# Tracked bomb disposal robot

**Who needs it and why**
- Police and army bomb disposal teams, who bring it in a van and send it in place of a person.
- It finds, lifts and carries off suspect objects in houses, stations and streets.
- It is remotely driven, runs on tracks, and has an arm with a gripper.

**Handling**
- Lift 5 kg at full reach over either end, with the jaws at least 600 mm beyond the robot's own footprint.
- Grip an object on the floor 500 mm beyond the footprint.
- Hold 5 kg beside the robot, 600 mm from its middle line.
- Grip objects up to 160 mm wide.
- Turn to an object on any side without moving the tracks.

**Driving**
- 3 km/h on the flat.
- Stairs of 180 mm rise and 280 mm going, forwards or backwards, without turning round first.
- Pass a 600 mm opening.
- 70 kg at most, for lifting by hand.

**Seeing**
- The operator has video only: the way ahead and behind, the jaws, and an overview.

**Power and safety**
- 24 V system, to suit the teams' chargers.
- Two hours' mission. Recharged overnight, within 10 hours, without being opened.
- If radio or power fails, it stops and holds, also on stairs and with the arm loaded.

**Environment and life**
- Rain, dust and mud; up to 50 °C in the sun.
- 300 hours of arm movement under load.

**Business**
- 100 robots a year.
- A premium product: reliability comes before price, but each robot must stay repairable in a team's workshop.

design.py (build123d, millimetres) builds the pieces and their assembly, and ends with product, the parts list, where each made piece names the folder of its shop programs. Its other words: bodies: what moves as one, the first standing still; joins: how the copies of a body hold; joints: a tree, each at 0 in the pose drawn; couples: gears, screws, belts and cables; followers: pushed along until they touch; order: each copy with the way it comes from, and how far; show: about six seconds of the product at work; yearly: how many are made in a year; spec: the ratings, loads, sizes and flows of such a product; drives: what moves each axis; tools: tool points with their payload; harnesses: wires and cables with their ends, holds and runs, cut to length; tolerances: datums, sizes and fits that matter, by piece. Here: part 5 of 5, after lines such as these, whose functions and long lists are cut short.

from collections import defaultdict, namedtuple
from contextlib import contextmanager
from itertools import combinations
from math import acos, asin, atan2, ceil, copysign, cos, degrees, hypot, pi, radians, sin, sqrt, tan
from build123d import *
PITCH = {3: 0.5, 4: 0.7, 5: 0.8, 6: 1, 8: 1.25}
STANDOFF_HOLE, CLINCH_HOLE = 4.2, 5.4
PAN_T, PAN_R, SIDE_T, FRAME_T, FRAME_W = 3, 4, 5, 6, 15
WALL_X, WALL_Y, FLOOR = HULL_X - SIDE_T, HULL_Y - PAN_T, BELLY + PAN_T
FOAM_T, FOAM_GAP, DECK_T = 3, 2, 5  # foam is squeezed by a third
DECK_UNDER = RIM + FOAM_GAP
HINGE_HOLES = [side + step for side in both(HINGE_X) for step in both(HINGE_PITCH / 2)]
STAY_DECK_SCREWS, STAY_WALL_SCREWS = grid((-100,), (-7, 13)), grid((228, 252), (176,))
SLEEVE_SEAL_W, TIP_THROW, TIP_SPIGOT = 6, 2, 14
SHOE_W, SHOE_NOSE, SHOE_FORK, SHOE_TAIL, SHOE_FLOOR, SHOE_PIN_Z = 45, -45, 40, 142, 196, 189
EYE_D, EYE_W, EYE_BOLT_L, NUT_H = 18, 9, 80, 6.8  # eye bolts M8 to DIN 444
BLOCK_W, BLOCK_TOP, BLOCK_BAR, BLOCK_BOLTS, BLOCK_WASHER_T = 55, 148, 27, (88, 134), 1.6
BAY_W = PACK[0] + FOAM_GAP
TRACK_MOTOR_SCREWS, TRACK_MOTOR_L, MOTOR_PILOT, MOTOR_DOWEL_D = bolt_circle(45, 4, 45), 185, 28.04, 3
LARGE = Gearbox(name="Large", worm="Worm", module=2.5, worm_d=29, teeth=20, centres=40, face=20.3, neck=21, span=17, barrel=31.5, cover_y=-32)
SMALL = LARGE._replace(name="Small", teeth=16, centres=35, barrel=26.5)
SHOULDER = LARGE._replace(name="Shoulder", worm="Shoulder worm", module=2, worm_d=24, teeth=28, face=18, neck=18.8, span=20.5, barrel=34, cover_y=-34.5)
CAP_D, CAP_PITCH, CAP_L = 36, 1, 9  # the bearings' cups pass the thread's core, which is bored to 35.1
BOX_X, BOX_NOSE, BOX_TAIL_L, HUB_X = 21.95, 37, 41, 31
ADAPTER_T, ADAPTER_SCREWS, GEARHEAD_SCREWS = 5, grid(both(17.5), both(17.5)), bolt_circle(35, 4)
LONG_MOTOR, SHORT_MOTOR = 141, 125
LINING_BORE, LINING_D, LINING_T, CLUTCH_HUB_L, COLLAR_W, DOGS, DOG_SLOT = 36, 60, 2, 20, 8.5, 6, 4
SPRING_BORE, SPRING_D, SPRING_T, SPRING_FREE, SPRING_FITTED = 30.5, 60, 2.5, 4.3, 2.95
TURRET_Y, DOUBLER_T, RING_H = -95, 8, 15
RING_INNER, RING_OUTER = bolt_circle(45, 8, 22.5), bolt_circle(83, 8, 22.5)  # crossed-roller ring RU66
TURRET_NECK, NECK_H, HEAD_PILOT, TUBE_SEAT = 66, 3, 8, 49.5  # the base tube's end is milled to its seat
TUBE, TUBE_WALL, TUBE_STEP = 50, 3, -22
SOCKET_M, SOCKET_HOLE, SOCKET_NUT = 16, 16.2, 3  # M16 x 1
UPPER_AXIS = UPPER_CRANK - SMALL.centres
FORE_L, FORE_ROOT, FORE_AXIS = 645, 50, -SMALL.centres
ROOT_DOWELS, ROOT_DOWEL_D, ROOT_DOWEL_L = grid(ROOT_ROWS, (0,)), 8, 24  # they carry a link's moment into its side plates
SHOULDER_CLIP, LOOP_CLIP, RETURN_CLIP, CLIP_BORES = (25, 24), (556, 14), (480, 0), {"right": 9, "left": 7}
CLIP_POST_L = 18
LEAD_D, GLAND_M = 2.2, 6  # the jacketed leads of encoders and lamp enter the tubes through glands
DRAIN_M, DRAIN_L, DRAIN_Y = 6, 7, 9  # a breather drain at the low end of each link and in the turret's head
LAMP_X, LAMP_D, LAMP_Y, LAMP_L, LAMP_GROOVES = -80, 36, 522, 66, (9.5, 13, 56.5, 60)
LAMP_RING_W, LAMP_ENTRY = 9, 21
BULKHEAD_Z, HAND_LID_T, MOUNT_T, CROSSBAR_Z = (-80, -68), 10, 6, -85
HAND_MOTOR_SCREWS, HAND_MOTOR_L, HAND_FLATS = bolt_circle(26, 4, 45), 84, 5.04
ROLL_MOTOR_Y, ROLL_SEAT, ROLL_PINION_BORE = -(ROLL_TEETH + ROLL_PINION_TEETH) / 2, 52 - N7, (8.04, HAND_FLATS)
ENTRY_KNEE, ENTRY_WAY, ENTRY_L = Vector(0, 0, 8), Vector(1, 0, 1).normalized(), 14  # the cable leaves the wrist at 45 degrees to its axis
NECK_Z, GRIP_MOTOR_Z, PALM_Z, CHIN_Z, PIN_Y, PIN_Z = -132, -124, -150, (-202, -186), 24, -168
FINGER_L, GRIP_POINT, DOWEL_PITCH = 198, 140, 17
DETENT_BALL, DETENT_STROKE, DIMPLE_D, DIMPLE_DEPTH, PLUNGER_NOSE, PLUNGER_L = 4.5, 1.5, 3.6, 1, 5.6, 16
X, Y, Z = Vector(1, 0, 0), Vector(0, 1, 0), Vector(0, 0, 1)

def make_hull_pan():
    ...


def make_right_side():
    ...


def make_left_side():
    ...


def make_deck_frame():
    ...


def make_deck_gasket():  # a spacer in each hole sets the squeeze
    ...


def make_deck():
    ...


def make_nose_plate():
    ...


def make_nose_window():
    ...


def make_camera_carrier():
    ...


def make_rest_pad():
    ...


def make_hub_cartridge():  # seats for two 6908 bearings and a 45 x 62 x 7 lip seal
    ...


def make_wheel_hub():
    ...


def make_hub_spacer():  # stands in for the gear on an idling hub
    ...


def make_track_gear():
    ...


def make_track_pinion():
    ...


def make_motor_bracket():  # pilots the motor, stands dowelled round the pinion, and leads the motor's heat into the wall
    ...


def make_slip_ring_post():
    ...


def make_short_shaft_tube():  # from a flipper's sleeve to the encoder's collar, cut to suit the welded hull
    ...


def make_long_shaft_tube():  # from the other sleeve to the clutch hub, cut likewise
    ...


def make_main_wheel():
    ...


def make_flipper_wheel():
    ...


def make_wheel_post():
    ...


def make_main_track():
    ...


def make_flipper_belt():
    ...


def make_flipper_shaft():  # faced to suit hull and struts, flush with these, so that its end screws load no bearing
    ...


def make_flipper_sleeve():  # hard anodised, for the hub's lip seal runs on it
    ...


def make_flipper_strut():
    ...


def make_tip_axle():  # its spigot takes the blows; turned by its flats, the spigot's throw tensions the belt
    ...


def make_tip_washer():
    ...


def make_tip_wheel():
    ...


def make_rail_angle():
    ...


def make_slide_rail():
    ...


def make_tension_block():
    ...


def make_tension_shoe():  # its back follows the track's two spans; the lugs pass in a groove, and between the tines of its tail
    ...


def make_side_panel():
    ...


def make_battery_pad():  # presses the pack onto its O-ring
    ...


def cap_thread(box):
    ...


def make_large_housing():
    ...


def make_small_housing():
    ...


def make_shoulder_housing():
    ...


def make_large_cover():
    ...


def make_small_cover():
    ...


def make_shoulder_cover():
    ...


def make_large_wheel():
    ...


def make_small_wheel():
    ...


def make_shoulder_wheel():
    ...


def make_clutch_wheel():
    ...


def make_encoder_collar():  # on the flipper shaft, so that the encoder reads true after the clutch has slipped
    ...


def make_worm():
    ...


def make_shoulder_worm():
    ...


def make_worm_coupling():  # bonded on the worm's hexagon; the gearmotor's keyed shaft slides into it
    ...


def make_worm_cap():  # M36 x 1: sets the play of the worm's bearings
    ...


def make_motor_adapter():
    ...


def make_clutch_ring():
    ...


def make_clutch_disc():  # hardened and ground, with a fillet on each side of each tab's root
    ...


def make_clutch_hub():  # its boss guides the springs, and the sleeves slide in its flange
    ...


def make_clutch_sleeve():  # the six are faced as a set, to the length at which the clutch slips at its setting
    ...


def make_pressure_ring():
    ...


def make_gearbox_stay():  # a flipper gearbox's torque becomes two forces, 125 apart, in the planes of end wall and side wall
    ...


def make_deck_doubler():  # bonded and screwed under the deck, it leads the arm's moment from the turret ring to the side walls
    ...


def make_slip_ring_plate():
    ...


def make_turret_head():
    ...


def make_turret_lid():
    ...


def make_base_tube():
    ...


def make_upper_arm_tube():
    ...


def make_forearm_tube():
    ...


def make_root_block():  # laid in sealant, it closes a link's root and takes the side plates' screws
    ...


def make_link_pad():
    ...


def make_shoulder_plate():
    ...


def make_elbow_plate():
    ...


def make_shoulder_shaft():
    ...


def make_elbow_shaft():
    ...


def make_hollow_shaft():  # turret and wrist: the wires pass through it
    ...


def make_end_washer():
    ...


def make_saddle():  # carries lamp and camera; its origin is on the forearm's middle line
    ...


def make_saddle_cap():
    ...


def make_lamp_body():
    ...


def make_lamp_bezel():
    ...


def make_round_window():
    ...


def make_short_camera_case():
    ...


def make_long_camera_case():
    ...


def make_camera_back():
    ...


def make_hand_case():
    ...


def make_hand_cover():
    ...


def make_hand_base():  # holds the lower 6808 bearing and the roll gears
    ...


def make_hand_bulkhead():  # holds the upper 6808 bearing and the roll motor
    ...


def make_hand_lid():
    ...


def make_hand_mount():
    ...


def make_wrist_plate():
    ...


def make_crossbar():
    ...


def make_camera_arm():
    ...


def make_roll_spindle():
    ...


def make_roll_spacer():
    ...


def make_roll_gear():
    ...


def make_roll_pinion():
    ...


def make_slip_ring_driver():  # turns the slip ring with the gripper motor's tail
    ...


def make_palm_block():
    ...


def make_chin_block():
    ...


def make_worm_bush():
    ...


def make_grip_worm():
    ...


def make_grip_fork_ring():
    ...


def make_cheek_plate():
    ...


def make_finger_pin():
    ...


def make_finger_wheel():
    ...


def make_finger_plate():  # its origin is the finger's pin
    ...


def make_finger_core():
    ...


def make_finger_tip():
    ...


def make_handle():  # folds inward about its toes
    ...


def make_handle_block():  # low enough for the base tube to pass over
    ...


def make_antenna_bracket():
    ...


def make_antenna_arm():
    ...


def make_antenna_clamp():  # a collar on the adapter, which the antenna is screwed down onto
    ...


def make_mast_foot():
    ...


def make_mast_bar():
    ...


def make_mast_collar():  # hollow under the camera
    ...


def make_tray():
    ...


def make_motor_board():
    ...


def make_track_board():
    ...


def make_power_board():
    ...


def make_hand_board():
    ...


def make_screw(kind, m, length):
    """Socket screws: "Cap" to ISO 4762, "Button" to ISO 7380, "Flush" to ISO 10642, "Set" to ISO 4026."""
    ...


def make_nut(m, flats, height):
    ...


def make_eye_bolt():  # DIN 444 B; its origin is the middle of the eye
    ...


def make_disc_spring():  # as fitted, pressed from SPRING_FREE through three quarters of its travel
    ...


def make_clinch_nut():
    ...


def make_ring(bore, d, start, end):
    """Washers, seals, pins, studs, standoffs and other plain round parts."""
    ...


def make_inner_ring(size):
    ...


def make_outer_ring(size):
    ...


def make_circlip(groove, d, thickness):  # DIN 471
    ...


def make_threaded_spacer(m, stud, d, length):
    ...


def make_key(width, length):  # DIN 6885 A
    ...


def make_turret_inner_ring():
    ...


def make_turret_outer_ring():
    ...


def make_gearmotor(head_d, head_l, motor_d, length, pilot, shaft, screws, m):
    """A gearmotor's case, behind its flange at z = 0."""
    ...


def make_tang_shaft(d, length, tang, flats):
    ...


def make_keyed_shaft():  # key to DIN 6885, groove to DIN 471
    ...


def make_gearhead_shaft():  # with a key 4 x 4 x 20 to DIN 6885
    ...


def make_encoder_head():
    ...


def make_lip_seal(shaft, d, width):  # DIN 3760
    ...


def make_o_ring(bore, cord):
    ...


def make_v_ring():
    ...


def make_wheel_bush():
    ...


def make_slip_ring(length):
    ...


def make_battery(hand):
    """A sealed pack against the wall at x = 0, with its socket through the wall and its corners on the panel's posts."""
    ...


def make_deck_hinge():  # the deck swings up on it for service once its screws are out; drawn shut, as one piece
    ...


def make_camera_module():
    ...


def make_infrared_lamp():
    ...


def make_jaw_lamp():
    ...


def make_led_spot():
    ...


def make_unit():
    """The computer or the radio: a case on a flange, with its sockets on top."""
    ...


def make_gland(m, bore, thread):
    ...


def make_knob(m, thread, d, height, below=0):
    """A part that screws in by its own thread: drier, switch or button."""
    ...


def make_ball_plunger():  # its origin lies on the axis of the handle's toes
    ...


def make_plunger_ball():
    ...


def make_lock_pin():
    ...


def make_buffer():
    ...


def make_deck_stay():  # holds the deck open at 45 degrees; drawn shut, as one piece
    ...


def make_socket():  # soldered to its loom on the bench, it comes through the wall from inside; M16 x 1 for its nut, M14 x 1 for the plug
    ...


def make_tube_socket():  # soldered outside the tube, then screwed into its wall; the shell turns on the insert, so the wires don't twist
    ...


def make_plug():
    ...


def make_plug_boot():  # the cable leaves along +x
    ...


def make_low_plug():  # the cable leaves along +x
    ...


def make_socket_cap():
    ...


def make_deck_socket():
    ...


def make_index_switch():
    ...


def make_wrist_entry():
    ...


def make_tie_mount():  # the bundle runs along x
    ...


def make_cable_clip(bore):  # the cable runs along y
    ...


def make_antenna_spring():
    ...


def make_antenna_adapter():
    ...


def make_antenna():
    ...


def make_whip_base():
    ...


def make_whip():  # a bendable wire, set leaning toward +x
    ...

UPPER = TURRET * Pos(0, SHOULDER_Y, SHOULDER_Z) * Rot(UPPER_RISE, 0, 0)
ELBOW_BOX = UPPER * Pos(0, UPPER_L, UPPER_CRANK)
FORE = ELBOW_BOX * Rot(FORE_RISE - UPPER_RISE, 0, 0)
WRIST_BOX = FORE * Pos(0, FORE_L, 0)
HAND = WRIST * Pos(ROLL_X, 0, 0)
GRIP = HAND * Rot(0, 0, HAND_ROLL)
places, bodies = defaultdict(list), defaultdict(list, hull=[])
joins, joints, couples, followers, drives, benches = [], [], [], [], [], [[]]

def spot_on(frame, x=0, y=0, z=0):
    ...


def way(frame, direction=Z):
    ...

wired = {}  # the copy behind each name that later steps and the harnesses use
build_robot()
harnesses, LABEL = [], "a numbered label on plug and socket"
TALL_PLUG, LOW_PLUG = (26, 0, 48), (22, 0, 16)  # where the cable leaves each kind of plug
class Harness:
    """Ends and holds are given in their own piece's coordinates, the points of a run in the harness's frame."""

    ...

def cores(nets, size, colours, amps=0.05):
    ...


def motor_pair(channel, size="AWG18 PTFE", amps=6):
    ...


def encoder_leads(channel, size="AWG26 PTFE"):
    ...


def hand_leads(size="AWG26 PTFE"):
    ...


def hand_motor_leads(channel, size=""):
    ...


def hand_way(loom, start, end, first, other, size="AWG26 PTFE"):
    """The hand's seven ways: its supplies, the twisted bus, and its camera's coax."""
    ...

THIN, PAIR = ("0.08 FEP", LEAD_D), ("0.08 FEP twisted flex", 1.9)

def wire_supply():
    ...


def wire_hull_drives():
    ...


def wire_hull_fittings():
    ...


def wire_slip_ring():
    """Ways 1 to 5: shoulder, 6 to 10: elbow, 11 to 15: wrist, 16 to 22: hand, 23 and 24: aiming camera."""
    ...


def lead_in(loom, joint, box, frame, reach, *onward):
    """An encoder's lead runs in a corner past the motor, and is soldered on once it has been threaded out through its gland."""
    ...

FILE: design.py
def wire_arm():
    top = UPPER_AXIS + TUBE / 2
    loom = Harness("right arm cable", wired["elbow clip"], UPPER)
    loom.plug("right turret")
    loom.plug("forearm")
    loom.run("right turret", (80, 90, -90), (62, 26, -58), (50, 14, -16), loom.clip("right shoulder clip", "right"), (49, 74, top - 9),
             *[loom.clip(f"right clip {k}", "right") for k in (1, 2, 3)], (38, 490, 58), (38, 545, 2), (46, 600, 18),
             loom.clip("elbow clip", "right"), (62, 770, 48), "forearm", cover="braid")
    loom.connect("right turret", "forearm", motor_pair(2, "AWG18 silicone", 3))
    loom.cable("right turret", "forearm", "0.14 robot", 3.2, encoder_leads(2, ""), 3, 3)
    hand_way(loom, "right turret", "forearm", 6, 6, "AWG26 silicone")
    loom.coax("right turret", "forearm", "GND VIDEO", 13, 13)

    loom = Harness("left arm cable", wired["elbow clip"], UPPER)
    loom.plug("left turret")
    loom.plug("elbow", LOW_PLUG)
    loom.run("left turret", (-84, 90, -90), (-74, 26, -58), (-66, 14, -16), loom.clip("left shoulder clip", "left"), (-56, 74, top - 9),
             *[loom.clip(f"left clip {k}", "left") for k in (1, 2, 3)], (-42, 490, top - 3), loom.clip("loop clip", "left"),
             (-50, 590, top + 6), (-50, 612, 62), (-52, 588, 38), (-54, 535, 38), loom.clip("return clip", "left"), "elbow")
    loom.cable("left turret", "elbow", "0.25 robot", 6, motor_pair(1, "0.75 mm2") + encoder_leads(1, ""))

    # the looms inside the links are plugged to their motors before the tubes go on; a loop lets each socket be soldered outside its hole
    loom = Harness("upper arm", wired["elbow encoder"], UPPER)
    loom.socket("elbow", 5)
    loom.motor("elbow", LONG_MOTOR, "JST VH 2")
    loom.run("elbow", (-4, 368, UPPER_AXIS - 10), (0, 335, UPPER_AXIS - 10), (4, 322, UPPER_AXIS), (4, 336, UPPER_AXIS + 10),
             (0, 372, UPPER_AXIS + 3), "motor", cover="braid")
    lead_in(loom, "elbow", SMALL, ELBOW_BOX, 205, (-16, 345, UPPER_AXIS - 18), (0, 328, UPPER_AXIS - 18), (15, 345, UPPER_AXIS - 17),
            (10, 374, UPPER_AXIS - 12), "elbow")
    loom.connect("elbow", "motor", motor_pair(1))
    loom.cable("elbow", "encoder", *THIN, encoder_leads(1, ""), 3)

    loom = Harness("forearm", wired["wrist encoder"], FORE)
    for name, ways in (("forearm", 14), ("aim", 3), ("hand", 7)):
        loom.socket(name, ways)
    loom.motor("wrist", SHORT_MOTOR, "JST VH 2")
    loom.end("lamp", "lamp", "solder", (-3, 0, 12), row=Y, pitch=1.5, fitted_in_place=True)
    near, far = loom.fork("near", (-12, 285, FORE_AXIS + 10), Y), loom.fork("far", (8, 400, FORE_AXIS + 8), Y)
    loom.run("forearm", (2, 256, FORE_AXIS - 8), (4, 228, FORE_AXIS - 14), (-4, 208, FORE_AXIS), (-12, 228, FORE_AXIS + 13), near, cover="braid")
    loom.run(near, far, cover="ties")
    loom.run(near, (-14, 350, FORE_AXIS), (-6, 372, FORE_AXIS - 12), (6, 352, FORE_AXIS - 14), (2, 326, FORE_AXIS - 6), "aim", cover="braid")
    loom.run(near, (10, 395, FORE_AXIS - 10), (0, 412, FORE_AXIS - 15), (-14, 395, FORE_AXIS - 14), (-14, 376, FORE_AXIS), (-8, 394, FORE_AXIS + 14),
             (-2, 416, FORE_AXIS + 6), "hand", cover="braid")
    loom.run(far, "motor")
    loom.run(far, (0, 438, FORE_AXIS + 17), loom.hold("lamp gland", (0, 0, 3.5)), (-45, 468, FORE_AXIS + 12), (-45, 528, FORE_AXIS + 2),
             *[(LAMP_X + x, LAMP_Y + LAMP_ENTRY, FORE_AXIS) for x in (26, 5)], "lamp", dressed=True)
    loom.holds["lamp gland"]["after"] = wired["lamp gland"]
    lead_in(loom, "wrist", SMALL, WRIST_BOX, 190, far)
    loom.connect("forearm", "motor", motor_pair(2, amps=3))
    loom.cable("forearm", "encoder", *THIN, encoder_leads(2, ""), 3)
    hand_way(loom, "forearm", "hand", 6, 1)
    loom.connect("forearm", "aim", hand_leads()[2:], 8)
    loom.coax("forearm", "aim", "GND VIDEO", 13, 2)
    loom.cable("aim", "lamp", *THIN, cores("+12V GND", "", "brown black", 0.25))

    loom = Harness("aim camera", "Saddle cap-1", FORE)
    loom.plug("aim")
    loom.camera("aim")
    loom.run("aim", (55, 385, FORE_AXIS - 52), loom.hold("aim camera gland"), "camera")
    loom.video("aim", "camera")
    loom.ends["aim"]["fitted_in_place"] = True
    loom = Harness("wrist cable", wired["wrist entry"], FORE)
    loom.plug("hand")
    loom.end("wrist", "wrist entry", "mould", ENTRY_KNEE + ENTRY_WAY * ENTRY_L, ENTRY_WAY, Y, ways=7)
    loom.run("hand", (-72, 520, -74), (-105, 600, -58), (-128, 638, -12), (-88, 650, 24), "wrist", cover="sleeve")
    hand_way(loom, "hand", "wrist", 1, 1, "AWG26 silicone")


def wire_hand():
    def hand_loom(name, reference):
        loom = Harness(name, wired["wrist entry"], HAND)
        loom.board("board", "hand", reference)
        return loom

    loom = hand_loom("hand supply", "J1")
    loom.end("wrist", "wrist entry", "mould", (0, 0, -8), -Z, ways=7)
    loom.run("wrist", (-36, -2, 0), (-26, -20, 1), (-22, -52, -5), loom.dab("dab", wired["roll motor"], (0, ROLL_MOTOR_Y - 17.4, -7), X),
             (16, -64, -4), (12, -66, 4), "board")
    hand_way(loom, "wrist", "board", 1, 1)
    loom.ends["board"]["fitted_in_place"] = True
    loom = hand_loom("roll motor", "J3")
    loom.end("motor", "roll motor", "lead", (-16, 0, 20 - HAND_MOTOR_L), -X, Z, pitch=1.2)
    loom.run("motor", (-26, -52, -12), (-19, -70, -9), "board")
    loom.cable("board", "motor", "0.08 FEP", 2.8, hand_motor_leads(1))
    loom = hand_loom("roll index", "J6")
    loom.end("switch", "index switch", "lead", (5, 0, -5), X, Y, pitch=1.2)
    loom.run("switch", (17, -18, -2), (21, -44, -12), (14, -66, -8), "board")
    loom.cable("board", "switch", *THIN, cores("+5V GND INDEX", "", "orange black white"))
    loom = hand_loom("grip stator", "J4")
    loom.end("ring", "hand slip ring", "lead", (0, -12.5, 22), -Y, ways=6)
    loom.run("ring", (6, -26, 46), (19, -24, 47), loom.hold("slip ring gland"), (22, -30, 4), (19, -58, 6), (3, -66, -4), "board")
    loom.cable("board", "ring", "0.08 FEP", 2.8, hand_motor_leads(2))
    loom.ends["board"]["fitted_in_place"] = True
    loom = Harness("grip rotor", "@hand lid", GRIP)
    loom.end("ring", "hand slip ring rotor", "lead", (0, 0, -20), -Z, ways=6)
    loom.end("motor", "grip motor", "JST PH 6", (0, 0, -HAND_MOTOR_L), -Z, fitted_in_place=True)
    loom.run("ring", "motor")
    loom.connect("ring", "motor", hand_motor_leads(2, "AWG28 PTFE"))
    loom = hand_loom("whip", "J5")
    loom.end("whip", "whip", "solder", (0, 0, -10), -Z, pitch=2)
    loom.run("whip", (-16, -72, 5), (5, -66, 6), (19, -68, -5), "board", cover="twisted")
    loom.connect("board", "whip", cores("RF GND", "AWG28", "white black"))

    joint, along = spot_on(HAND, 62, 28, 76), Vector(1, 0.2, -0.3).normalized()
    loom = hand_loom("hand camera lead", "J2")
    loom.ends["joint"] = {"by": "M5 3", "at": joint, "out": way(HAND, -along), "mates": "hand camera.joint", "body": "hand"}
    loom.run("joint", (26, 22, 68), loom.hold("hand camera lid gland"), (24, 8, -6), (24, -45, -2), "board")
    loom.video("board", "joint", "VGND>GND")
    loom.ends["board"]["fitted_in_place"] = True
    loom = Harness("hand camera", "@hand camera", HAND)
    loom.ends["joint"] = {"by": "M5 3", "at": joint, "out": way(HAND, along), "mates": "hand camera lead.joint", "body": "hand"}
    loom.camera("hand")
    loom.run("joint", (112, 30, 50), (103, 26, 16), loom.hold("hand camera gland"), "camera")
    loom.video("joint", "camera")
    loom.ends["joint"]["fitted_in_place"] = True
    loom = Harness("jaw lamp", wired["jaw lamp"], HAND)
    loom.end("lamp", "jaw lamp", "lead", (0, 0, 0), -Z, pitch=1.5)
    loom.end("camera", "hand camera", "JST SH 2", (0, -7, 10))
    loom.run("lamp", (82, -8, -48), (79, 3, -36), "camera", cover="twisted")
    loom.connect("lamp", "camera", cores("LAMP GND", "AWG28", "red black", 0.2))


wire_supply()
wire_hull_drives()
wire_hull_fittings()
wire_slip_ring()
wire_arm()
wire_hand()

# ---------------------------------------------------------------- what each piece is

BLACK = "#1e2025 paint"
MADE = [
    ("aluminium 5052-H32", BLACK, "Hull pan, Right side, Left side, Deck frame, Hand cover"),
    ("aluminium 6061-T6", BLACK,
     "Nose plate, Hub cartridge, Main wheel, Flipper wheel, Wheel post, Rail angle, Tension block, Side panel, "
     "Large housing, Small housing, Shoulder housing, Large cover, Small cover, Shoulder cover, "
     "Base tube, Upper arm tube, Forearm tube, Root block, Link pad, "
     "Saddle, Saddle cap, Lamp body, Short camera case, Long camera case, Camera back, Hand case, Hand base, Hand bulkhead, Hand lid, "
     "Crossbar, Camera arm, Finger core, Antenna bracket, Antenna arm, Antenna clamp, Mast foot, Mast bar, Mast collar, Handle block"),
    ("aluminium 7075-T6", BLACK,
     "Deck, Flipper strut, Turret head, Turret lid, Shoulder plate, Elbow plate, Wrist plate, End washer, "
     "Hand mount, Roll spindle, Palm block, Chin block, Cheek plate, Finger plate"),
    ("aluminium 7075-T6", "black anodised aluminium", "Wheel hub, Flipper shaft, Flipper sleeve"),
    ("aluminium 6061-T6", "aluminium",
     "Camera carrier, Hub spacer, Motor bracket, Slip ring post, Motor adapter, Gearbox stay, Deck doubler, Slip ring plate, Roll spacer, Tray, "
     "Short shaft tube, Long shaft tube, Encoder collar"),
    ("alloy steel 42CrMo4", "blackened steel",
     "Track gear, Track pinion, Shoulder shaft, Elbow shaft, Hollow shaft, Clutch disc, Roll gear, "
     "Roll pinion, Clutch ring, Clutch hub, Clutch sleeve, Pressure ring, Worm coupling, Grip fork ring"),
    ("stainless steel 303", "stainless steel", "Worm cap, Tip axle, Finger pin"),
    ("stainless steel 304", "stainless steel", "Handle, Tip washer"),
    ("case-hardening steel 16MnCr5", "steel", "Worm, Shoulder worm, Grip worm"),
    ("bronze CuAl10", "bronze", "Large wheel, Small wheel, Shoulder wheel, Clutch wheel"),
    ("phosphor bronze", "bronze", "Finger wheel, Worm bush"),
    ("brass C360", "brass", "Finger tip, Rest pad"),
    ("copper", "copper", "Lamp bezel"),
    ("acetal (POM)", "black plastic", "Tip wheel, Slide rail, Tension shoe"),
    ("PA12", "black plastic", "Slip ring driver"),
    ("acrylic", "clear", "Nose window, Round window"),
    ("rubber NR", "black rubber", "Main track, Flipper belt"),  # aramid cords are wound into the charge at mid-thickness; they aren't drawn
    ("foam", "black rubber", "Deck gasket, Battery pad"),  # closed-cell EPDM
    ("FR4", "green plastic", "Motor board, Track board, Power board, Hand board"),
]
# Dowel holes are reamed through these pieces while they are clamped together, and they stay a set
REAMED_SETS = [("Right side", "Motor bracket"), ("Left side", "Motor bracket"), ("Finger wheel", "Finger plate"),
               ("Shoulder plate", "Link pad", "Upper arm tube", "Root block"), ("Elbow plate", "Link pad", "Forearm tube", "Root block")]


def thread(d, start, end, male=False, pitch=None, at=(0, 0)):
    return {"male": male, "d": d, "pitch": pitch or PITCH[d], "from": [*at, start], "to": [*at, end]}


def bought(name, finish, grams, *threads, **more):
    return {"bought": name, "finish": finish, "grams": grams, **({"threads": list(threads)} if threads else {}), **more}


def gearmotor(piece, name, grams, holes, m, shaft=30):
    return {piece: bought(name, "black paint", grams - shaft, *[thread(m, 0, -10, at=hole) for hole in holes]),
            f"{piece} shaft": bought(name, "steel", shaft)}


pieces = {name: {"folder": name.lower().replace(" ", "_"), "material": material, "finish": finish}
          for material, finish, names in MADE for name in names.split(", ")}
pieces["Worm cap"]["threads"] = [thread(CAP_D, 0, CAP_L, True, CAP_PITCH)]
for box in (LARGE, SMALL, SHOULDER):
    pieces[f"{box.name} housing"]["threads"] = [
        {"male": False, "d": CAP_D, "pitch": CAP_PITCH, "from": [0, BOX_NOSE, -box.centres], "to": [0, BOX_NOSE - cap_thread(box), -box.centres]}]
STANDARDS = {"Cap": "ISO4762", "Button": "ISO7380", "Flush": "ISO10642", "Set": "ISO4026"}
for name in places:
    if " screw M" in name:
        kind, _, size = name.split()
        pieces[name] = {"bought": f"{STANDARDS[kind]} {size}", "finish": "blackened steel" if kind == "Flush" else "stainless steel"}
for size, name, grams in (("6001", "ball bearing 6001-2RS 12 x 28 x 8", 22), ("6805", "ball bearing 6805-2RS 25 x 37 x 7", 22),
                          ("6808", "ball bearing 6808-2RS 40 x 52 x 7", 33), ("6908", "ball bearing 6908-2RS 40 x 62 x 12", 112),
                          ("30202", "tapered roller bearing 30202 15 x 35 x 11.75", 54)):
    pieces[f"Bearing {size} outer"], pieces[f"Bearing {size} inner"] = bought(name, "steel", 0.65 * grams), bought(name, "steel", 0.35 * grams)
TURRET_RING, THRUST_BEARING = "sealed crossed roller bearing RU66UU 35 x 95 x 15", "thrust ball bearing F8-16M 8 x 16 x 5"
GEARHEAD, HEAVY_GEARHEAD = [f"42 mm three-stage head for {torque} N m, keyed shaft" for torque in (15, 20)]  # briefly, half as much again
WHIP = "whip antenna of spring wire on a friction swivel base M8"
PLUNGER = "spring plunger M8 x 16 with a 4.5 ball, 36 to 60 N"
TURRET_SLIP, HAND_SLIP = "capsule slip ring, 6 ways of 10 A and 18 of 2 A", "capsule slip ring, 6 ways of 2 A"
PACK_NAME = "lithium-ion battery pack 25.2 V 15 Ah 30 A, sealed, with protection and thermistor"
pieces.update({
    # the motors are sealed in, and give their heat through their flanges to the hull and the arm tubes
    **gearmotor("Track gearmotor", "DC gear motor 24 V 250 W, planetary 19:1, with encoder and spring brake", 2100, TRACK_MOTOR_SCREWS, 5),
    **gearmotor("Flipper gearmotor", f"DC gear motor 24 V 150 W, planetary 113:1, {GEARHEAD}", 940, GEARHEAD_SCREWS, 3),
    **gearmotor("Heavy gearmotor", f"DC gear motor 24 V 150 W, planetary 156:1, {HEAVY_GEARHEAD}", 1040, GEARHEAD_SCREWS, 3),
    **gearmotor("Light gearmotor", f"DC gear motor 24 V 60 W, planetary 150:1, {GEARHEAD}", 700, GEARHEAD_SCREWS, 3),
    **gearmotor("Hand gearmotor", "DC gear motor 24 V 25 W, 32 mm planetary 318:1, with encoder, shaft with two flats", 320, HAND_MOTOR_SCREWS, 3, shaft=11),
    "Turret ring outer": bought(TURRET_RING, "blackened steel", 390),
    "Turret ring inner": bought(TURRET_RING, "blackened steel", 230, *[thread(4, RING_H, 0, at=hole) for hole in RING_INNER]),
    "Turret slip ring": bought(TURRET_SLIP, "black plastic", 45), "Turret slip ring rotor": bought(TURRET_SLIP, "black plastic", 8),
    "Hand slip ring": bought(HAND_SLIP, "black plastic", 30), "Hand slip ring rotor": bought(HAND_SLIP, "black plastic", 6),
    "Encoder head": bought("magnetic absolute ring encoder 5 V, read head", "black plastic", 12),
    "Encoder magnet": bought("encoder magnet ring 25 x 30 x 4", "blackened steel", 5),
    "Right battery": bought(PACK_NAME + ", right", "black plastic", 2000), "Left battery": bought(PACK_NAME + ", left", "black plastic", 2000),
    "Computer": bought("embedded computer 12 V 8 W with RS-485, inertial sensor, two analogue and five video inputs", "aluminium", 190),
    "Radio": bought("encrypted data radio 12 V 6 W", "aluminium", 170),
    "Camera module": bought("board camera 12 V 1 W with 90 degree lens and lamp output", "black plastic", 14),
    "Infrared lamp": bought("infrared LED lamp 12 V 2 W", "#b4bab8 plastic", 8),
    "Jaw lamp": bought("sealed white LED lamp 12 V 2 W, 120 degrees, with its lead", "#b4bab8 plastic", 4),
    "LED spot": bought("LED spot 12 V 3 W with reflector", "chrome", 12),
    "Main switch": bought("rotary main switch 16 mm, 30 V 5 A, IP67", "black plastic", 20, thread(16, 0, -DECK_T, True, 1)),
    "Stop button": bought("emergency stop button 16 mm, 30 V 3 A, IP67", "red plastic", 25, thread(16, 0, -DECK_T, True, 1)),
    "Lip seal": bought("radial shaft seal 45 x 62 x 7", "black rubber", 18, material="rubber NBR"),
    "Sleeve seal": bought("radial shaft seal 28 x 37 x 6", "black rubber", 6, material="rubber NBR"),
    "Wheel bush": bought("flanged plain bush 25 x 28 x 11.5, nitrided steel with grease pockets", "blackened steel", 16),
    "Hub O-ring": {"bought": "ORING 24.5x2.5"}, "Turret O-ring": {"bought": f"ORING {TURRET_NECK}x3.5"},
    "O-ring": {"bought": "ORING 29x2"},
    "Lead gland": bought("cable gland M6 for 2 to 3 mm, IP68", "black plastic", 2, thread(GLAND_M, 0, -TUBE_WALL, True)),
    "Breather drain": bought("breather drain M6 with a sintered filter, IP66", "black plastic", 2, thread(DRAIN_M, 0, -DRAIN_L, True)),
    "Gasket spacer": bought("spacer ring 4.3 x 8 x 2", "stainless steel", 0.6),
    "Thrust bearing": bought(THRUST_BEARING, "steel", 2.6), "Thrust bearing washer": bought(THRUST_BEARING, "steel", 1.4),
    "Thrust washer": bought("hardened shim ring DIN 988 12 x 18 x 1", "steel", 1.1),
    "Chin bush": bought("sintered bronze bush 8 x 10 x 8", "bronze", 1.6),
    "V-ring": bought("V-ring seal VS-25", "black rubber", 3, material="rubber NBR"),
    "Circlip": bought("circlip DIN 471 40 x 1.75", "blackened steel", 6, material="spring steel", flexible=True),
    "Hub key": bought("parallel key DIN 6885 6 x 6 x 16", "steel", 4), "Roll key": bought("parallel key DIN 6885 4 x 4 x 10", "steel", 1),
    "Disc spring": bought(f"disc spring DIN 2093 {SPRING_D} x {SPRING_BORE} x {SPRING_T}, {SPRING_FREE} high when free", "blackened steel", 41),
    "Clutch lining": bought(f"resin-bonded friction ring for torque limiters {LINING_BORE} x {LINING_D} x {LINING_T}", "dark grey plastic", 7),
    "Eye bolt": bought("eye bolt DIN 444 B M8 x 80, threaded to the eye", "stainless steel", 37, thread(8, -EYE_D / 2 - 3, -EYE_BOLT_L, True)),
    "Block washer": bought("large washer ISO 7093 6.4 x 18 x 1.6", "stainless steel", 2.8),
    "Rubber mount": bought("rubber mount 15 x 12, M4 at both ends", "black rubber", 6, thread(4, 0, 6), thread(4, 12, 6)),
    "Panel post": bought("aluminium spacer M4 x 60, male and female", "black paint", 10, thread(4, 0, -SIDE_T, True), thread(4, BAY_W, BAY_W - 12)),
    "Clip post": bought("steel spacer M3 x 18, male and female", "blackened steel", 4, thread(3, 0, -3, True), thread(3, CLIP_POST_L, CLIP_POST_L - 9)),
    "Small circlip": bought("circlip DIN 471 12 x 1", "blackened steel", 0.5, material="spring steel", flexible=True),
    "Rubber buffer": bought("rubber buffer 25 x 20 with a steel bush for M4", "black rubber", 12),
    "Tie mount": bought("self-adhesive cable tie mount 19 x 19", "black plastic", 0.8),
    "Deck hinge": bought("stainless butt hinge 58 mm", "stainless steel", 75),
    "Deck stay": bought("self-locking telescopic lid stay, 237 to 400 mm, 500 N, with its brackets", "zinc steel", 150,
                        *[thread(4, DECK_UNDER, DECK_UNDER - 6, at=hole) for hole in STAY_DECK_SCREWS],
                        *[{**thread(4, 0, 0), "from": [-WALL_X, *hole], "to": [6 - WALL_X, *hole]} for hole in STAY_WALL_SCREWS]),
    "Ball plunger": bought(PLUNGER, "stainless steel", 3.6, thread(8, PLUNGER_NOSE, PLUNGER_NOSE + PLUNGER_L, True)),

    "Plunger ball": bought(PLUNGER, "stainless steel", 0.4),
    "Lock pin": bought("ball-lock pin 6 x 40", "stainless steel", 24),
    "Small gland": bought("cable gland M8", "nickel", 5, thread(8, 0, -4, True)),
    "Long gland": bought("cable gland M8 with a long thread", "nickel", 7, thread(8, 0, -HAND_LID_T, True)),
    "Narrow gland": bought("cable gland M8 with a long thread, for 2 to 3 mm", "nickel", 7, thread(8, 0, -HAND_LID_T, True)),
    "Wrist entry": bought("angled cable entry M12, steel, potted", "blackened steel", 22, thread(12, 0, -8, True, 1.5)),
    "Drier": bought("screw-in drier M8", "nickel", 8, thread(8, 0, -4, True)),
    "Red drier": bought("screw-in drier M8 with a large cap", "red plastic", 10, thread(8, 0, -4, True)),
    "Socket": bought("sealed rear-mounting socket M16, 3 + 12 contacts", "nickel", 12,
                     thread(16, -TUBE_WALL, SOCKET_NUT, True, 1), thread(14, SOCKET_NUT, 9, True, 1)),
    "Tube socket": bought("sealed front-mounting socket M16 with a turning shell, 3 + 12 contacts", "nickel", 15,
                          thread(SOCKET_M, 0, -5, True, 1), thread(14, SOCKET_NUT, 9, True, 1)),
    "Socket nut": bought("jam nut M16 x 1", "nickel", 3, thread(16, 0, SOCKET_NUT, pitch=1)),
    "Socket cap": bought("sealing cap for an M16 socket", "black plastic", 4, thread(14, SOCKET_NUT, 10, pitch=1)),
    "Deck socket": bought("sealed panel socket M8, 3 contacts, with its lead", "nickel", 6, thread(8, 0, -DECK_T - 2, True)),
    "Index switch": bought("Hall switch 5 V, potted, with its lead", "black plastic", 1),
    "Index magnet": bought("magnet 3 x 1.5, NdFeB", "nickel", 0.1),
    "Plug": bought("sealed metal plug M16, 3 + 12 contacts", "nickel", 30, thread(14, SOCKET_NUT, 10, pitch=1)),
    "Plug boot": bought("angled plug boot", "black rubber", 10),
    "Low plug": bought("sealed angled plug M16, 3 + 12 contacts", "black plastic", 18, thread(14, SOCKET_NUT, 10, pitch=1)),
    "Large clip": bought("P-clip 9 mm", "black plastic", 2), "Small clip": bought("P-clip 7 mm", "black plastic", 2),
    "Antenna spring": bought("antenna spring base, 50 ohm", "black paint", 130, thread(16, 0, -10, True, 1), thread(16, 60, 68, True, 1)),
    "Antenna adapter": bought("coaxial adapter, type N", "nickel", 60, thread(16, 0, 10, pitch=1), thread(16, 38, 46, True, 1)),
    "Antenna": bought("stub antenna 2.4 GHz", "black plastic", 70, thread(16, 0, 10, pitch=1)),
    "Whip base": bought(WHIP, "brass", 9, thread(8, 0, -10, True)),
    "Whip": bought(WHIP, "black plastic", 8, flexible=True),
    "Lock nut": {"bought": "ISO4032 M8", "finish": "stainless steel"},
    "Mast stud": {"bought": "ROD M6x60"}, "Clinch nut": {"bought": "CLINCH M4"},
    "Dowel": {"bought": "ISO2338 4x20"}, "Motor dowel": {"bought": "ISO2338 3x16"}, "Shoe pin": {"bought": f"ISO2338 8x{SHOE_W}"},
    "Root dowel": {"bought": f"ISO2338 {ROOT_DOWEL_D}x{ROOT_DOWEL_L}", "finish": BLACK},  # its end lies flush, and is painted over
    "Tray standoff": {"bought": "STANDOFF M3x8"}, "Hand standoff": {"bought": "STANDOFF M3x6"},
})

if __name__ == "__main__":
    def copies(piece, shape):
        return [place * shape for place in places[piece]]

    assembly = Compound(children=[
        *copies("Hull pan", make_hull_pan()),  # Hull pan
        *copies("Right side", make_right_side()),  # Right side
        *copies("Left side", make_left_side()),  # Left side
        *copies("Deck frame", make_deck_frame()),  # Deck frame
        *copies("Camera carrier", make_camera_carrier()),  # Camera carrier
        *copies("Nose plate", make_nose_plate()),  # Nose plate
        *copies("Nose window", make_nose_window()),  # Nose window
        *copies("Hub cartridge", make_hub_cartridge()),  # Hub cartridge
        *copies("Wheel hub", make_wheel_hub()),  # Wheel hub
        *copies("Hub spacer", make_hub_spacer()),  # Hub spacer
        *copies("Track gear", make_track_gear()),  # Track gear
        *copies("Motor bracket", make_motor_bracket()),  # Motor bracket
        *copies("Track pinion", make_track_pinion()),  # Track pinion
        *copies("Slip ring post", make_slip_ring_post()),  # Slip ring post
        *copies("Tray", make_tray()),  # Tray
        *copies("Motor board", make_motor_board()),  # Motor board
        *copies("Track board", make_track_board()),  # Track board
        *copies("Power board", make_power_board()),  # Power board
        *copies("Large housing", make_large_housing()),  # Large housing
        *copies("Clutch wheel", make_clutch_wheel()),  # Clutch wheel
        *copies("Large cover", make_large_cover()),  # Large cover
        *copies("Worm", make_worm()),  # Worm
        *copies("Worm coupling", make_worm_coupling()),  # Worm coupling
        *copies("Worm cap", make_worm_cap()),  # Worm cap
        *copies("Motor adapter", make_motor_adapter()),  # Motor adapter
        *copies("Encoder collar", make_encoder_collar()),  # Encoder collar
        *copies("Clutch ring", make_clutch_ring()),  # Clutch ring
        *copies("Clutch disc", make_clutch_disc()),  # Clutch disc
        *copies("Clutch hub", make_clutch_hub()),  # Clutch hub
        *copies("Clutch sleeve", make_clutch_sleeve()),  # Clutch sleeve
        *copies("Pressure ring", make_pressure_ring()),  # Pressure ring
        *copies("Gearbox stay", make_gearbox_stay()),  # Gearbox stay
        *copies("Flipper shaft", make_flipper_shaft()),  # Flipper shaft
        *copies("Long shaft tube", make_long_shaft_tube()),  # Long shaft tube
        *copies("Short shaft tube", make_short_shaft_tube()),  # Short shaft tube
        *copies("Rail angle", make_rail_angle()),  # Rail angle
        *copies("Slide rail", make_slide_rail()),  # Slide rail
        *copies("Side panel", make_side_panel()),  # Side panel
        *copies("Battery pad", make_battery_pad()),  # Battery pad
        *copies("Tension block", make_tension_block()),  # Tension block
        *copies("Tension shoe", make_tension_shoe()),  # Tension shoe
        *copies("Flipper sleeve", make_flipper_sleeve()),  # Flipper sleeve
        *copies("Main wheel", make_main_wheel()),  # Main wheel
        *copies("Wheel post", make_wheel_post()),  # Wheel post
        *copies("Main track", make_main_track()),  # Main track
        *copies("Flipper wheel", make_flipper_wheel()),  # Flipper wheel
        *copies("Flipper belt", make_flipper_belt()),  # Flipper belt
        *copies("Tip wheel", make_tip_wheel()),  # Tip wheel
        *copies("Tip axle", make_tip_axle()),  # Tip axle
        *copies("Tip washer", make_tip_washer()),  # Tip washer
        *copies("Flipper strut", make_flipper_strut()),  # Flipper strut
        *copies("End washer", make_end_washer()),  # End washer
        *copies("Deck gasket", make_deck_gasket()),  # Deck gasket
        *copies("Deck", make_deck()),  # Deck
        *copies("Deck doubler", make_deck_doubler()),  # Deck doubler
        *copies("Large wheel", make_large_wheel()),  # Large wheel
        *copies("Turret head", make_turret_head()),  # Turret head
        *copies("Hollow shaft", make_hollow_shaft()),  # Hollow shaft
        *copies("Slip ring plate", make_slip_ring_plate()),  # Slip ring plate
        *copies("Antenna bracket", make_antenna_bracket()),  # Antenna bracket
        *copies("Antenna arm", make_antenna_arm()),  # Antenna arm
        *copies("Antenna clamp", make_antenna_clamp()),  # Antenna clamp
        *copies("Rest pad", make_rest_pad()),  # Rest pad
        *copies("Mast foot", make_mast_foot()),  # Mast foot
        *copies("Shoulder housing", make_shoulder_housing()),  # Shoulder housing
        *copies("Shoulder wheel", make_shoulder_wheel()),  # Shoulder wheel
        *copies("Shoulder cover", make_shoulder_cover()),  # Shoulder cover
        *copies("Shoulder worm", make_shoulder_worm()),  # Shoulder worm
        *copies("Base tube", make_base_tube()),  # Base tube
        *copies("Turret lid", make_turret_lid()),  # Turret lid
        *copies("Handle", make_handle()),  # Handle
        *copies("Handle block", make_handle_block()),  # Handle block
        *copies("Short camera case", make_short_camera_case()),  # Short camera case
        *copies("Round window", make_round_window()),  # Round window
        *copies("Camera back", make_camera_back()),  # Camera back
        *copies("Mast collar", make_mast_collar()),  # Mast collar
        *copies("Mast bar", make_mast_bar()),  # Mast bar
        *copies("Shoulder shaft", make_shoulder_shaft()),  # Shoulder shaft
        *copies("Small housing", make_small_housing()),  # Small housing
        *copies("Small wheel", make_small_wheel()),  # Small wheel
        *copies("Small cover", make_small_cover()),  # Small cover
        *copies("Upper arm tube", make_upper_arm_tube()),  # Upper arm tube
        *copies("Root block", make_root_block()),  # Root block
        *copies("Link pad", make_link_pad()),  # Link pad
        *copies("Shoulder plate", make_shoulder_plate()),  # Shoulder plate
        *copies("Elbow shaft", make_elbow_shaft()),  # Elbow shaft
        *copies("Forearm tube", make_forearm_tube()),  # Forearm tube
        *copies("Elbow plate", make_elbow_plate()),  # Elbow plate
        *copies("Long camera case", make_long_camera_case()),  # Long camera case
        *copies("Saddle", make_saddle()),  # Saddle
        *copies("Lamp body", make_lamp_body()),  # Lamp body
        *copies("Lamp bezel", make_lamp_bezel()),  # Lamp bezel
        *copies("Saddle cap", make_saddle_cap()),  # Saddle cap
        *copies("Hand base", make_hand_base()),  # Hand base
        *copies("Roll spindle", make_roll_spindle()),  # Roll spindle
        *copies("Roll spacer", make_roll_spacer()),  # Roll spacer
        *copies("Roll gear", make_roll_gear()),  # Roll gear
        *copies("Hand bulkhead", make_hand_bulkhead()),  # Hand bulkhead
        *copies("Roll pinion", make_roll_pinion()),  # Roll pinion
        *copies("Slip ring driver", make_slip_ring_driver()),  # Slip ring driver
        *copies("Hand lid", make_hand_lid()),  # Hand lid
        *copies("Hand case", make_hand_case()),  # Hand case
        *copies("Hand mount", make_hand_mount()),  # Hand mount
        *copies("Crossbar", make_crossbar()),  # Crossbar
        *copies("Camera arm", make_camera_arm()),  # Camera arm
        *copies("Palm block", make_palm_block()),  # Palm block
        *copies("Worm bush", make_worm_bush()),  # Worm bush
        *copies("Grip worm", make_grip_worm()),  # Grip worm
        *copies("Grip fork ring", make_grip_fork_ring()),  # Grip fork ring
        *copies("Chin block", make_chin_block()),  # Chin block
        *copies("Finger wheel", make_finger_wheel()),  # Finger wheel
        *copies("Finger plate", make_finger_plate()),  # Finger plate
        *copies("Finger core", make_finger_core()),  # Finger core
        *copies("Finger tip", make_finger_tip()),  # Finger tip
        *copies("Finger pin", make_finger_pin()),  # Finger pin
        *copies("Cheek plate", make_cheek_plate()),  # Cheek plate
        *copies("Wrist plate", make_wrist_plate()),  # Wrist plate
        *copies("Hand cover", make_hand_cover()),  # Hand cover
        *copies("Hand board", make_hand_board()),  # Hand board
        *copies("Clinch nut", make_clinch_nut()),  # Clinch nut
        *copies("Camera module", make_camera_module()),  # Camera module
        *copies("Infrared lamp", make_infrared_lamp()),  # Infrared lamp
        *copies("Jaw lamp", make_jaw_lamp()),  # Jaw lamp
        *copies("Bearing 6908 outer", make_outer_ring("6908")),  # Bearing 6908 outer
        *copies("Bearing 6908 inner", make_inner_ring("6908")),  # Bearing 6908 inner
        *copies("Lip seal", make_lip_seal(45, 62, 7)),  # Lip seal
        *copies("Sleeve seal", make_lip_seal(28, 37, SLEEVE_SEAL_W)),  # Sleeve seal
        *copies("Wheel bush", make_wheel_bush()),  # Wheel bush
        *copies("Circlip", make_circlip(37.5, 44.4, 1.75)),  # Circlip
        *copies("Hub key", make_key(6, 16)),  # Hub key
        *copies("Track gearmotor", make_gearmotor(56, 55, 60, TRACK_MOTOR_L, 28, 15, TRACK_MOTOR_SCREWS, 5)),  # Track gearmotor
        *copies("Track gearmotor shaft", make_keyed_shaft()),  # Track gearmotor shaft
        *copies("Small circlip", make_circlip(11.5, 15.5, 1)),  # Small circlip
        *copies("Tray standoff", make_ring(3, STANDOFF_HOLE, 0, 8)),  # Tray standoff
        *copies("Computer", make_unit()),  # Computer
        *copies("Radio", make_unit()),  # Radio
        *copies("Rubber mount", make_ring(4, 15, 0, 12)),  # Rubber mount
        *copies("Tie mount", make_tie_mount()),  # Tie mount
        *copies("Bearing 30202 outer", make_outer_ring("30202")),  # Bearing 30202 outer
        *copies("Bearing 30202 inner", make_inner_ring("30202")),  # Bearing 30202 inner
        *copies("Flipper gearmotor", make_gearmotor(42, 70, 40, LONG_MOTOR, 22, 12, GEARHEAD_SCREWS, 3)),  # Flipper gearmotor
        *copies("Flipper gearmotor shaft", make_gearhead_shaft()),  # Flipper gearmotor shaft
        *copies("Encoder magnet", make_ring(25.06, 30, 0, 4)),  # Encoder magnet
        *copies("Encoder head", make_encoder_head()),  # Encoder head
        *copies("Clutch lining", make_ring(LINING_BORE, LINING_D, 0, LINING_T)),  # Clutch lining
        *copies("Disc spring", make_disc_spring()),  # Disc spring
        *copies("Panel post", make_threaded_spacer(4, SIDE_T, 9, BAY_W)),  # Panel post
        *copies("Right battery", make_battery(1)),  # Right battery
        *copies("O-ring", make_o_ring(29, 2)),  # O-ring
        *copies("Turret O-ring", make_o_ring(TURRET_NECK, 3.5)),  # Turret O-ring
        *copies("Hub O-ring", make_o_ring(24.5, 2.5)),  # Hub O-ring
        *copies("Eye bolt", make_eye_bolt()),  # Eye bolt
        *copies("Shoe pin", make_ring(0, 8, 0, SHOE_W)),  # Shoe pin
        *copies("Lock nut", make_nut(8, 13, NUT_H)),  # Lock nut
        *copies("Block washer", make_ring(6.4, 18, 0, BLOCK_WASHER_T)),  # Block washer
        *copies("Bearing 6805 outer", make_outer_ring("6805")),  # Bearing 6805 outer
        *copies("Bearing 6805 inner", make_inner_ring("6805")),  # Bearing 6805 inner
        *copies("Bearing 6001 outer", make_outer_ring("6001")),  # Bearing 6001 outer
        *copies("Bearing 6001 inner", make_inner_ring("6001")),  # Bearing 6001 inner
        *copies("Left battery", make_battery(-1)),  # Left battery
        *copies("Gasket spacer", make_ring(4.3, 8, 0, FOAM_GAP)),  # Gasket spacer
        *copies("Light gearmotor", make_gearmotor(42, 70, 30, SHORT_MOTOR, 22, 12, GEARHEAD_SCREWS, 3)),  # Light gearmotor
        *copies("Light gearmotor shaft", make_gearhead_shaft()),  # Light gearmotor shaft
        *copies("V-ring", make_v_ring()),  # V-ring
        *copies("Turret ring outer", make_turret_outer_ring()),  # Turret ring outer
        *copies("Turret ring inner", make_turret_inner_ring()),  # Turret ring inner
        *copies("Turret slip ring", make_slip_ring(58)),  # Turret slip ring
        *copies("Turret slip ring rotor", make_ring(0, 10.4, -20, 9.9)),  # Turret slip ring rotor
        *copies("Antenna spring", make_antenna_spring()),  # Antenna spring
        *copies("Antenna adapter", make_antenna_adapter()),  # Antenna adapter
        *copies("Antenna", make_antenna()),  # Antenna
        *copies("Main switch", make_knob(16, DECK_T, 24, 18, 16)),  # Main switch
        *copies("Stop button", make_knob(16, DECK_T, 30, 20, 16)),  # Stop button
        *copies("Small gland", make_gland(8, 4, 4)),  # Small gland
        *copies("Deck hinge", make_deck_hinge()),  # Deck hinge
        *copies("Ball plunger", make_ball_plunger()),  # Ball plunger
        *copies("Plunger ball", make_plunger_ball()),  # Plunger ball
        *copies("Lock pin", make_lock_pin()),  # Lock pin
        *copies("Deck stay", make_deck_stay()),  # Deck stay
        *copies("Lead gland", make_gland(GLAND_M, LEAD_D + 0.1, TUBE_WALL)),  # Lead gland
        *copies("Breather drain", make_knob(DRAIN_M, DRAIN_L, 11, 6)),  # Breather drain
        *copies("Tube socket", make_tube_socket()),  # Tube socket
        *copies("Socket", make_socket()),  # Socket
        *copies("Socket nut", make_nut(16, 19, SOCKET_NUT)),  # Socket nut
        *copies("Socket cap", make_socket_cap()),  # Socket cap
        *copies("Deck socket", make_deck_socket()),  # Deck socket
        *copies("Index switch", make_index_switch()),  # Index switch
        *copies("Index magnet", make_ring(0, 3, 0, 1.5)),  # Index magnet
        *copies("Plug", make_plug()),  # Plug
        *copies("Plug boot", make_plug_boot()),  # Plug boot
        *copies("Drier", make_knob(8, 4, 14, 14)),  # Drier
        *copies("Mast stud", make_ring(0, 6, -60, 0)),  # Mast stud
        *copies("Heavy gearmotor", make_gearmotor(42, 70, 40, LONG_MOTOR, 22, 12, GEARHEAD_SCREWS, 3)),  # Heavy gearmotor
        *copies("Heavy gearmotor shaft", make_gearhead_shaft()),  # Heavy gearmotor shaft
        *copies("Low plug", make_low_plug()),  # Low plug
        *copies("Rubber buffer", make_buffer()),  # Rubber buffer
        *copies("Clip post", make_threaded_spacer(3, TUBE_WALL, 7, CLIP_POST_L)),  # Clip post
        *copies("Small clip", make_cable_clip(CLIP_BORES["left"])),  # Small clip
        *copies("Large clip", make_cable_clip(CLIP_BORES["right"])),  # Large clip
        *copies("Red drier", make_knob(8, 4, 26, 24)),  # Red drier
        *copies("LED spot", make_led_spot()),  # LED spot
        *copies("Bearing 6808 outer", make_outer_ring("6808")),  # Bearing 6808 outer
        *copies("Bearing 6808 inner", make_inner_ring("6808")),  # Bearing 6808 inner
        *copies("Hand gearmotor", make_gearmotor(32, 42, 32, HAND_MOTOR_L, 16, 8, HAND_MOTOR_SCREWS, 3)),  # Hand gearmotor
        *copies("Hand gearmotor shaft", make_tang_shaft(7.97, 21, 5, 16)),  # Hand gearmotor shaft
        *copies("Roll key", make_key(4, 10)),  # Roll key
        *copies("Hand slip ring", make_slip_ring(32)),  # Hand slip ring
        *copies("Hand slip ring rotor", make_ring(0, 10.4, -20, 9.9)),  # Hand slip ring rotor
        *copies("Long gland", make_gland(8, 4, HAND_LID_T)),  # Long gland
        *copies("Narrow gland", make_gland(8, 3, HAND_LID_T)),  # Narrow gland
        *copies("Whip base", make_whip_base()),  # Whip base
        *copies("Whip", make_whip()),  # Whip
        *copies("Chin bush", make_ring(8, 10.04, 0, 8)),  # Chin bush
        *copies("Thrust washer", make_ring(12, 18, 0, 1)),  # Thrust washer
        *copies("Thrust bearing", make_ring(8.2, 16, 0, 3.3)),  # Thrust bearing
        *copies("Thrust bearing washer", make_ring(8, 15.8, 3.4, 5)),  # Thrust bearing washer
        *copies("Dowel", make_ring(0, 4, 0, 20)),  # Dowel
        *copies("Motor dowel", make_ring(0, MOTOR_DOWEL_D, 0, 16)),  # Motor dowel
        *copies("Root dowel", make_ring(0, ROOT_DOWEL_D, 0, ROOT_DOWEL_L)),  # Root dowel
        *copies("Wrist entry", make_wrist_entry()),  # Wrist entry
        *copies("Hand standoff", make_ring(3, STANDOFF_HOLE, 0, 6)),  # Hand standoff
        *copies("Button screw M3x10", make_screw("Button", 3, 10)),  # Button screw M3x10
        *copies("Button screw M3x6", make_screw("Button", 3, 6)),  # Button screw M3x6
        *copies("Button screw M3x8", make_screw("Button", 3, 8)),  # Button screw M3x8
        *copies("Button screw M4x10", make_screw("Button", 4, 10)),  # Button screw M4x10
        *copies("Button screw M4x12", make_screw("Button", 4, 12)),  # Button screw M4x12
        *copies("Button screw M4x14", make_screw("Button", 4, 14)),  # Button screw M4x14
        *copies("Button screw M4x16", make_screw("Button", 4, 16)),  # Button screw M4x16
        *copies("Button screw M4x20", make_screw("Button", 4, 20)),  # Button screw M4x20
        *copies("Button screw M4x6", make_screw("Button", 4, 6)),  # Button screw M4x6
        *copies("Button screw M4x8", make_screw("Button", 4, 8)),  # Button screw M4x8
        *copies("Button screw M5x14", make_screw("Button", 5, 14)),  # Button screw M5x14
        *copies("Button screw M5x16", make_screw("Button", 5, 16)),  # Button screw M5x16
        *copies("Button screw M5x8", make_screw("Button", 5, 8)),  # Button screw M5x8
        *copies("Button screw M6x10", make_screw("Button", 6, 10)),  # Button screw M6x10
        *copies("Button screw M6x16", make_screw("Button", 6, 16)),  # Button screw M6x16
        *copies("Button screw M6x25", make_screw("Button", 6, 25)),  # Button screw M6x25
        *copies("Button screw M6x30", make_screw("Button", 6, 30)),  # Button screw M6x30
        *copies("Cap screw M3x10", make_screw("Cap", 3, 10)),  # Cap screw M3x10
        *copies("Cap screw M3x4", make_screw("Cap", 3, 4)),  # Cap screw M3x4
        *copies("Cap screw M4x10", make_screw("Cap", 4, 10)),  # Cap screw M4x10
        *copies("Cap screw M4x12", make_screw("Cap", 4, 12)),  # Cap screw M4x12
        *copies("Cap screw M4x16", make_screw("Cap", 4, 16)),  # Cap screw M4x16
        *copies("Cap screw M4x20", make_screw("Cap", 4, 20)),  # Cap screw M4x20
        *copies("Cap screw M4x22", make_screw("Cap", 4, 22)),  # Cap screw M4x22
        *copies("Cap screw M4x35", make_screw("Cap", 4, 35)),  # Cap screw M4x35
        *copies("Cap screw M4x6", make_screw("Cap", 4, 6)),  # Cap screw M4x6
        *copies("Cap screw M4x8", make_screw("Cap", 4, 8)),  # Cap screw M4x8
        *copies("Cap screw M5x12", make_screw("Cap", 5, 12)),  # Cap screw M5x12
        *copies("Cap screw M5x16", make_screw("Cap", 5, 16)),  # Cap screw M5x16
        *copies("Cap screw M5x30", make_screw("Cap", 5, 30)),  # Cap screw M5x30
        *copies("Cap screw M6x65", make_screw("Cap", 6, 65)),  # Cap screw M6x65
        *copies("Cap screw M8x40", make_screw("Cap", 8, 40)),  # Cap screw M8x40
        *copies("Flush screw M3x12", make_screw("Flush", 3, 12)),  # Flush screw M3x12
        *copies("Flush screw M3x8", make_screw("Flush", 3, 8)),  # Flush screw M3x8
        *copies("Flush screw M4x10", make_screw("Flush", 4, 10)),  # Flush screw M4x10
        *copies("Flush screw M4x12", make_screw("Flush", 4, 12)),  # Flush screw M4x12
        *copies("Flush screw M4x16", make_screw("Flush", 4, 16)),  # Flush screw M4x16
        *copies("Flush screw M4x20", make_screw("Flush", 4, 20)),  # Flush screw M4x20
        *copies("Flush screw M4x30", make_screw("Flush", 4, 30)),  # Flush screw M4x30
        *copies("Flush screw M5x12", make_screw("Flush", 5, 12)),  # Flush screw M5x12
        *copies("Flush screw M5x16", make_screw("Flush", 5, 16)),  # Flush screw M5x16
        *copies("Flush screw M6x16", make_screw("Flush", 6, 16)),  # Flush screw M6x16
        *copies("Flush screw M6x25", make_screw("Flush", 6, 25)),  # Flush screw M6x25
        *copies("Set screw M3x10", make_screw("Set", 3, 10)),  # Set screw M3x10
        *copies("Set screw M4x6", make_screw("Set", 4, 6)),  # Set screw M4x6
    ])

product = {
    "name": "Tracked bomb disposal robot",
    "yearly": 100,
    "pieces": pieces, "bodies": bodies, "joins": joins, "joints": joints, "couples": couples, "followers": followers, "drives": drives,
    "order": benches[0], "harnesses": harnesses,
    "tolerances": {"together": [list(pair) for pair in sorted({pair for stack in REAMED_SETS for pair in combinations(stack, 2)})]},
    # the full payload at full reach holds over the ends, with the flippers down. At any turret angle the controller keeps elbow, wrist and jaws
    # within side_reach of the hull's middle plane: the centre of mass then stays within 190 of it, and the belts' edges lie at 240.
    # Over an end whose flippers are raised, it also keeps them within 700 of the hull's middle
    "tools": [{"on": "Chin block-1", "at": spot_on(GRIP, z=PIN_Z - GRIP_POINT), "payload_kg": 5, "side_reach": {"loaded": 700, "empty": 1000}}],
    "spec": {"grams": 51700, "volts": 24},
    "show": [
        {"move": {"grip": 18, "roll": 25, "shoulder": -24, "rear flippers": 18}, "seconds": 1.3},
        {"move": {"grip": -2}, "seconds": 0.5},
        {"move": {"shoulder": 45, "elbow": 70, "wrist": 40, "turret": 25, "roll": 115}, "seconds": 1.6},
        {"move": {"front flippers": -50, "right rear wheel": 200, "left front wheel": 200}, "seconds": 1.2},
        {"move": {"shoulder": 0, "elbow": 0, "wrist": 0, "turret": 0, "roll": 0, "grip": 0, "front flippers": 0, "rear flippers": 0}, "seconds": 1.6},
    ],
}
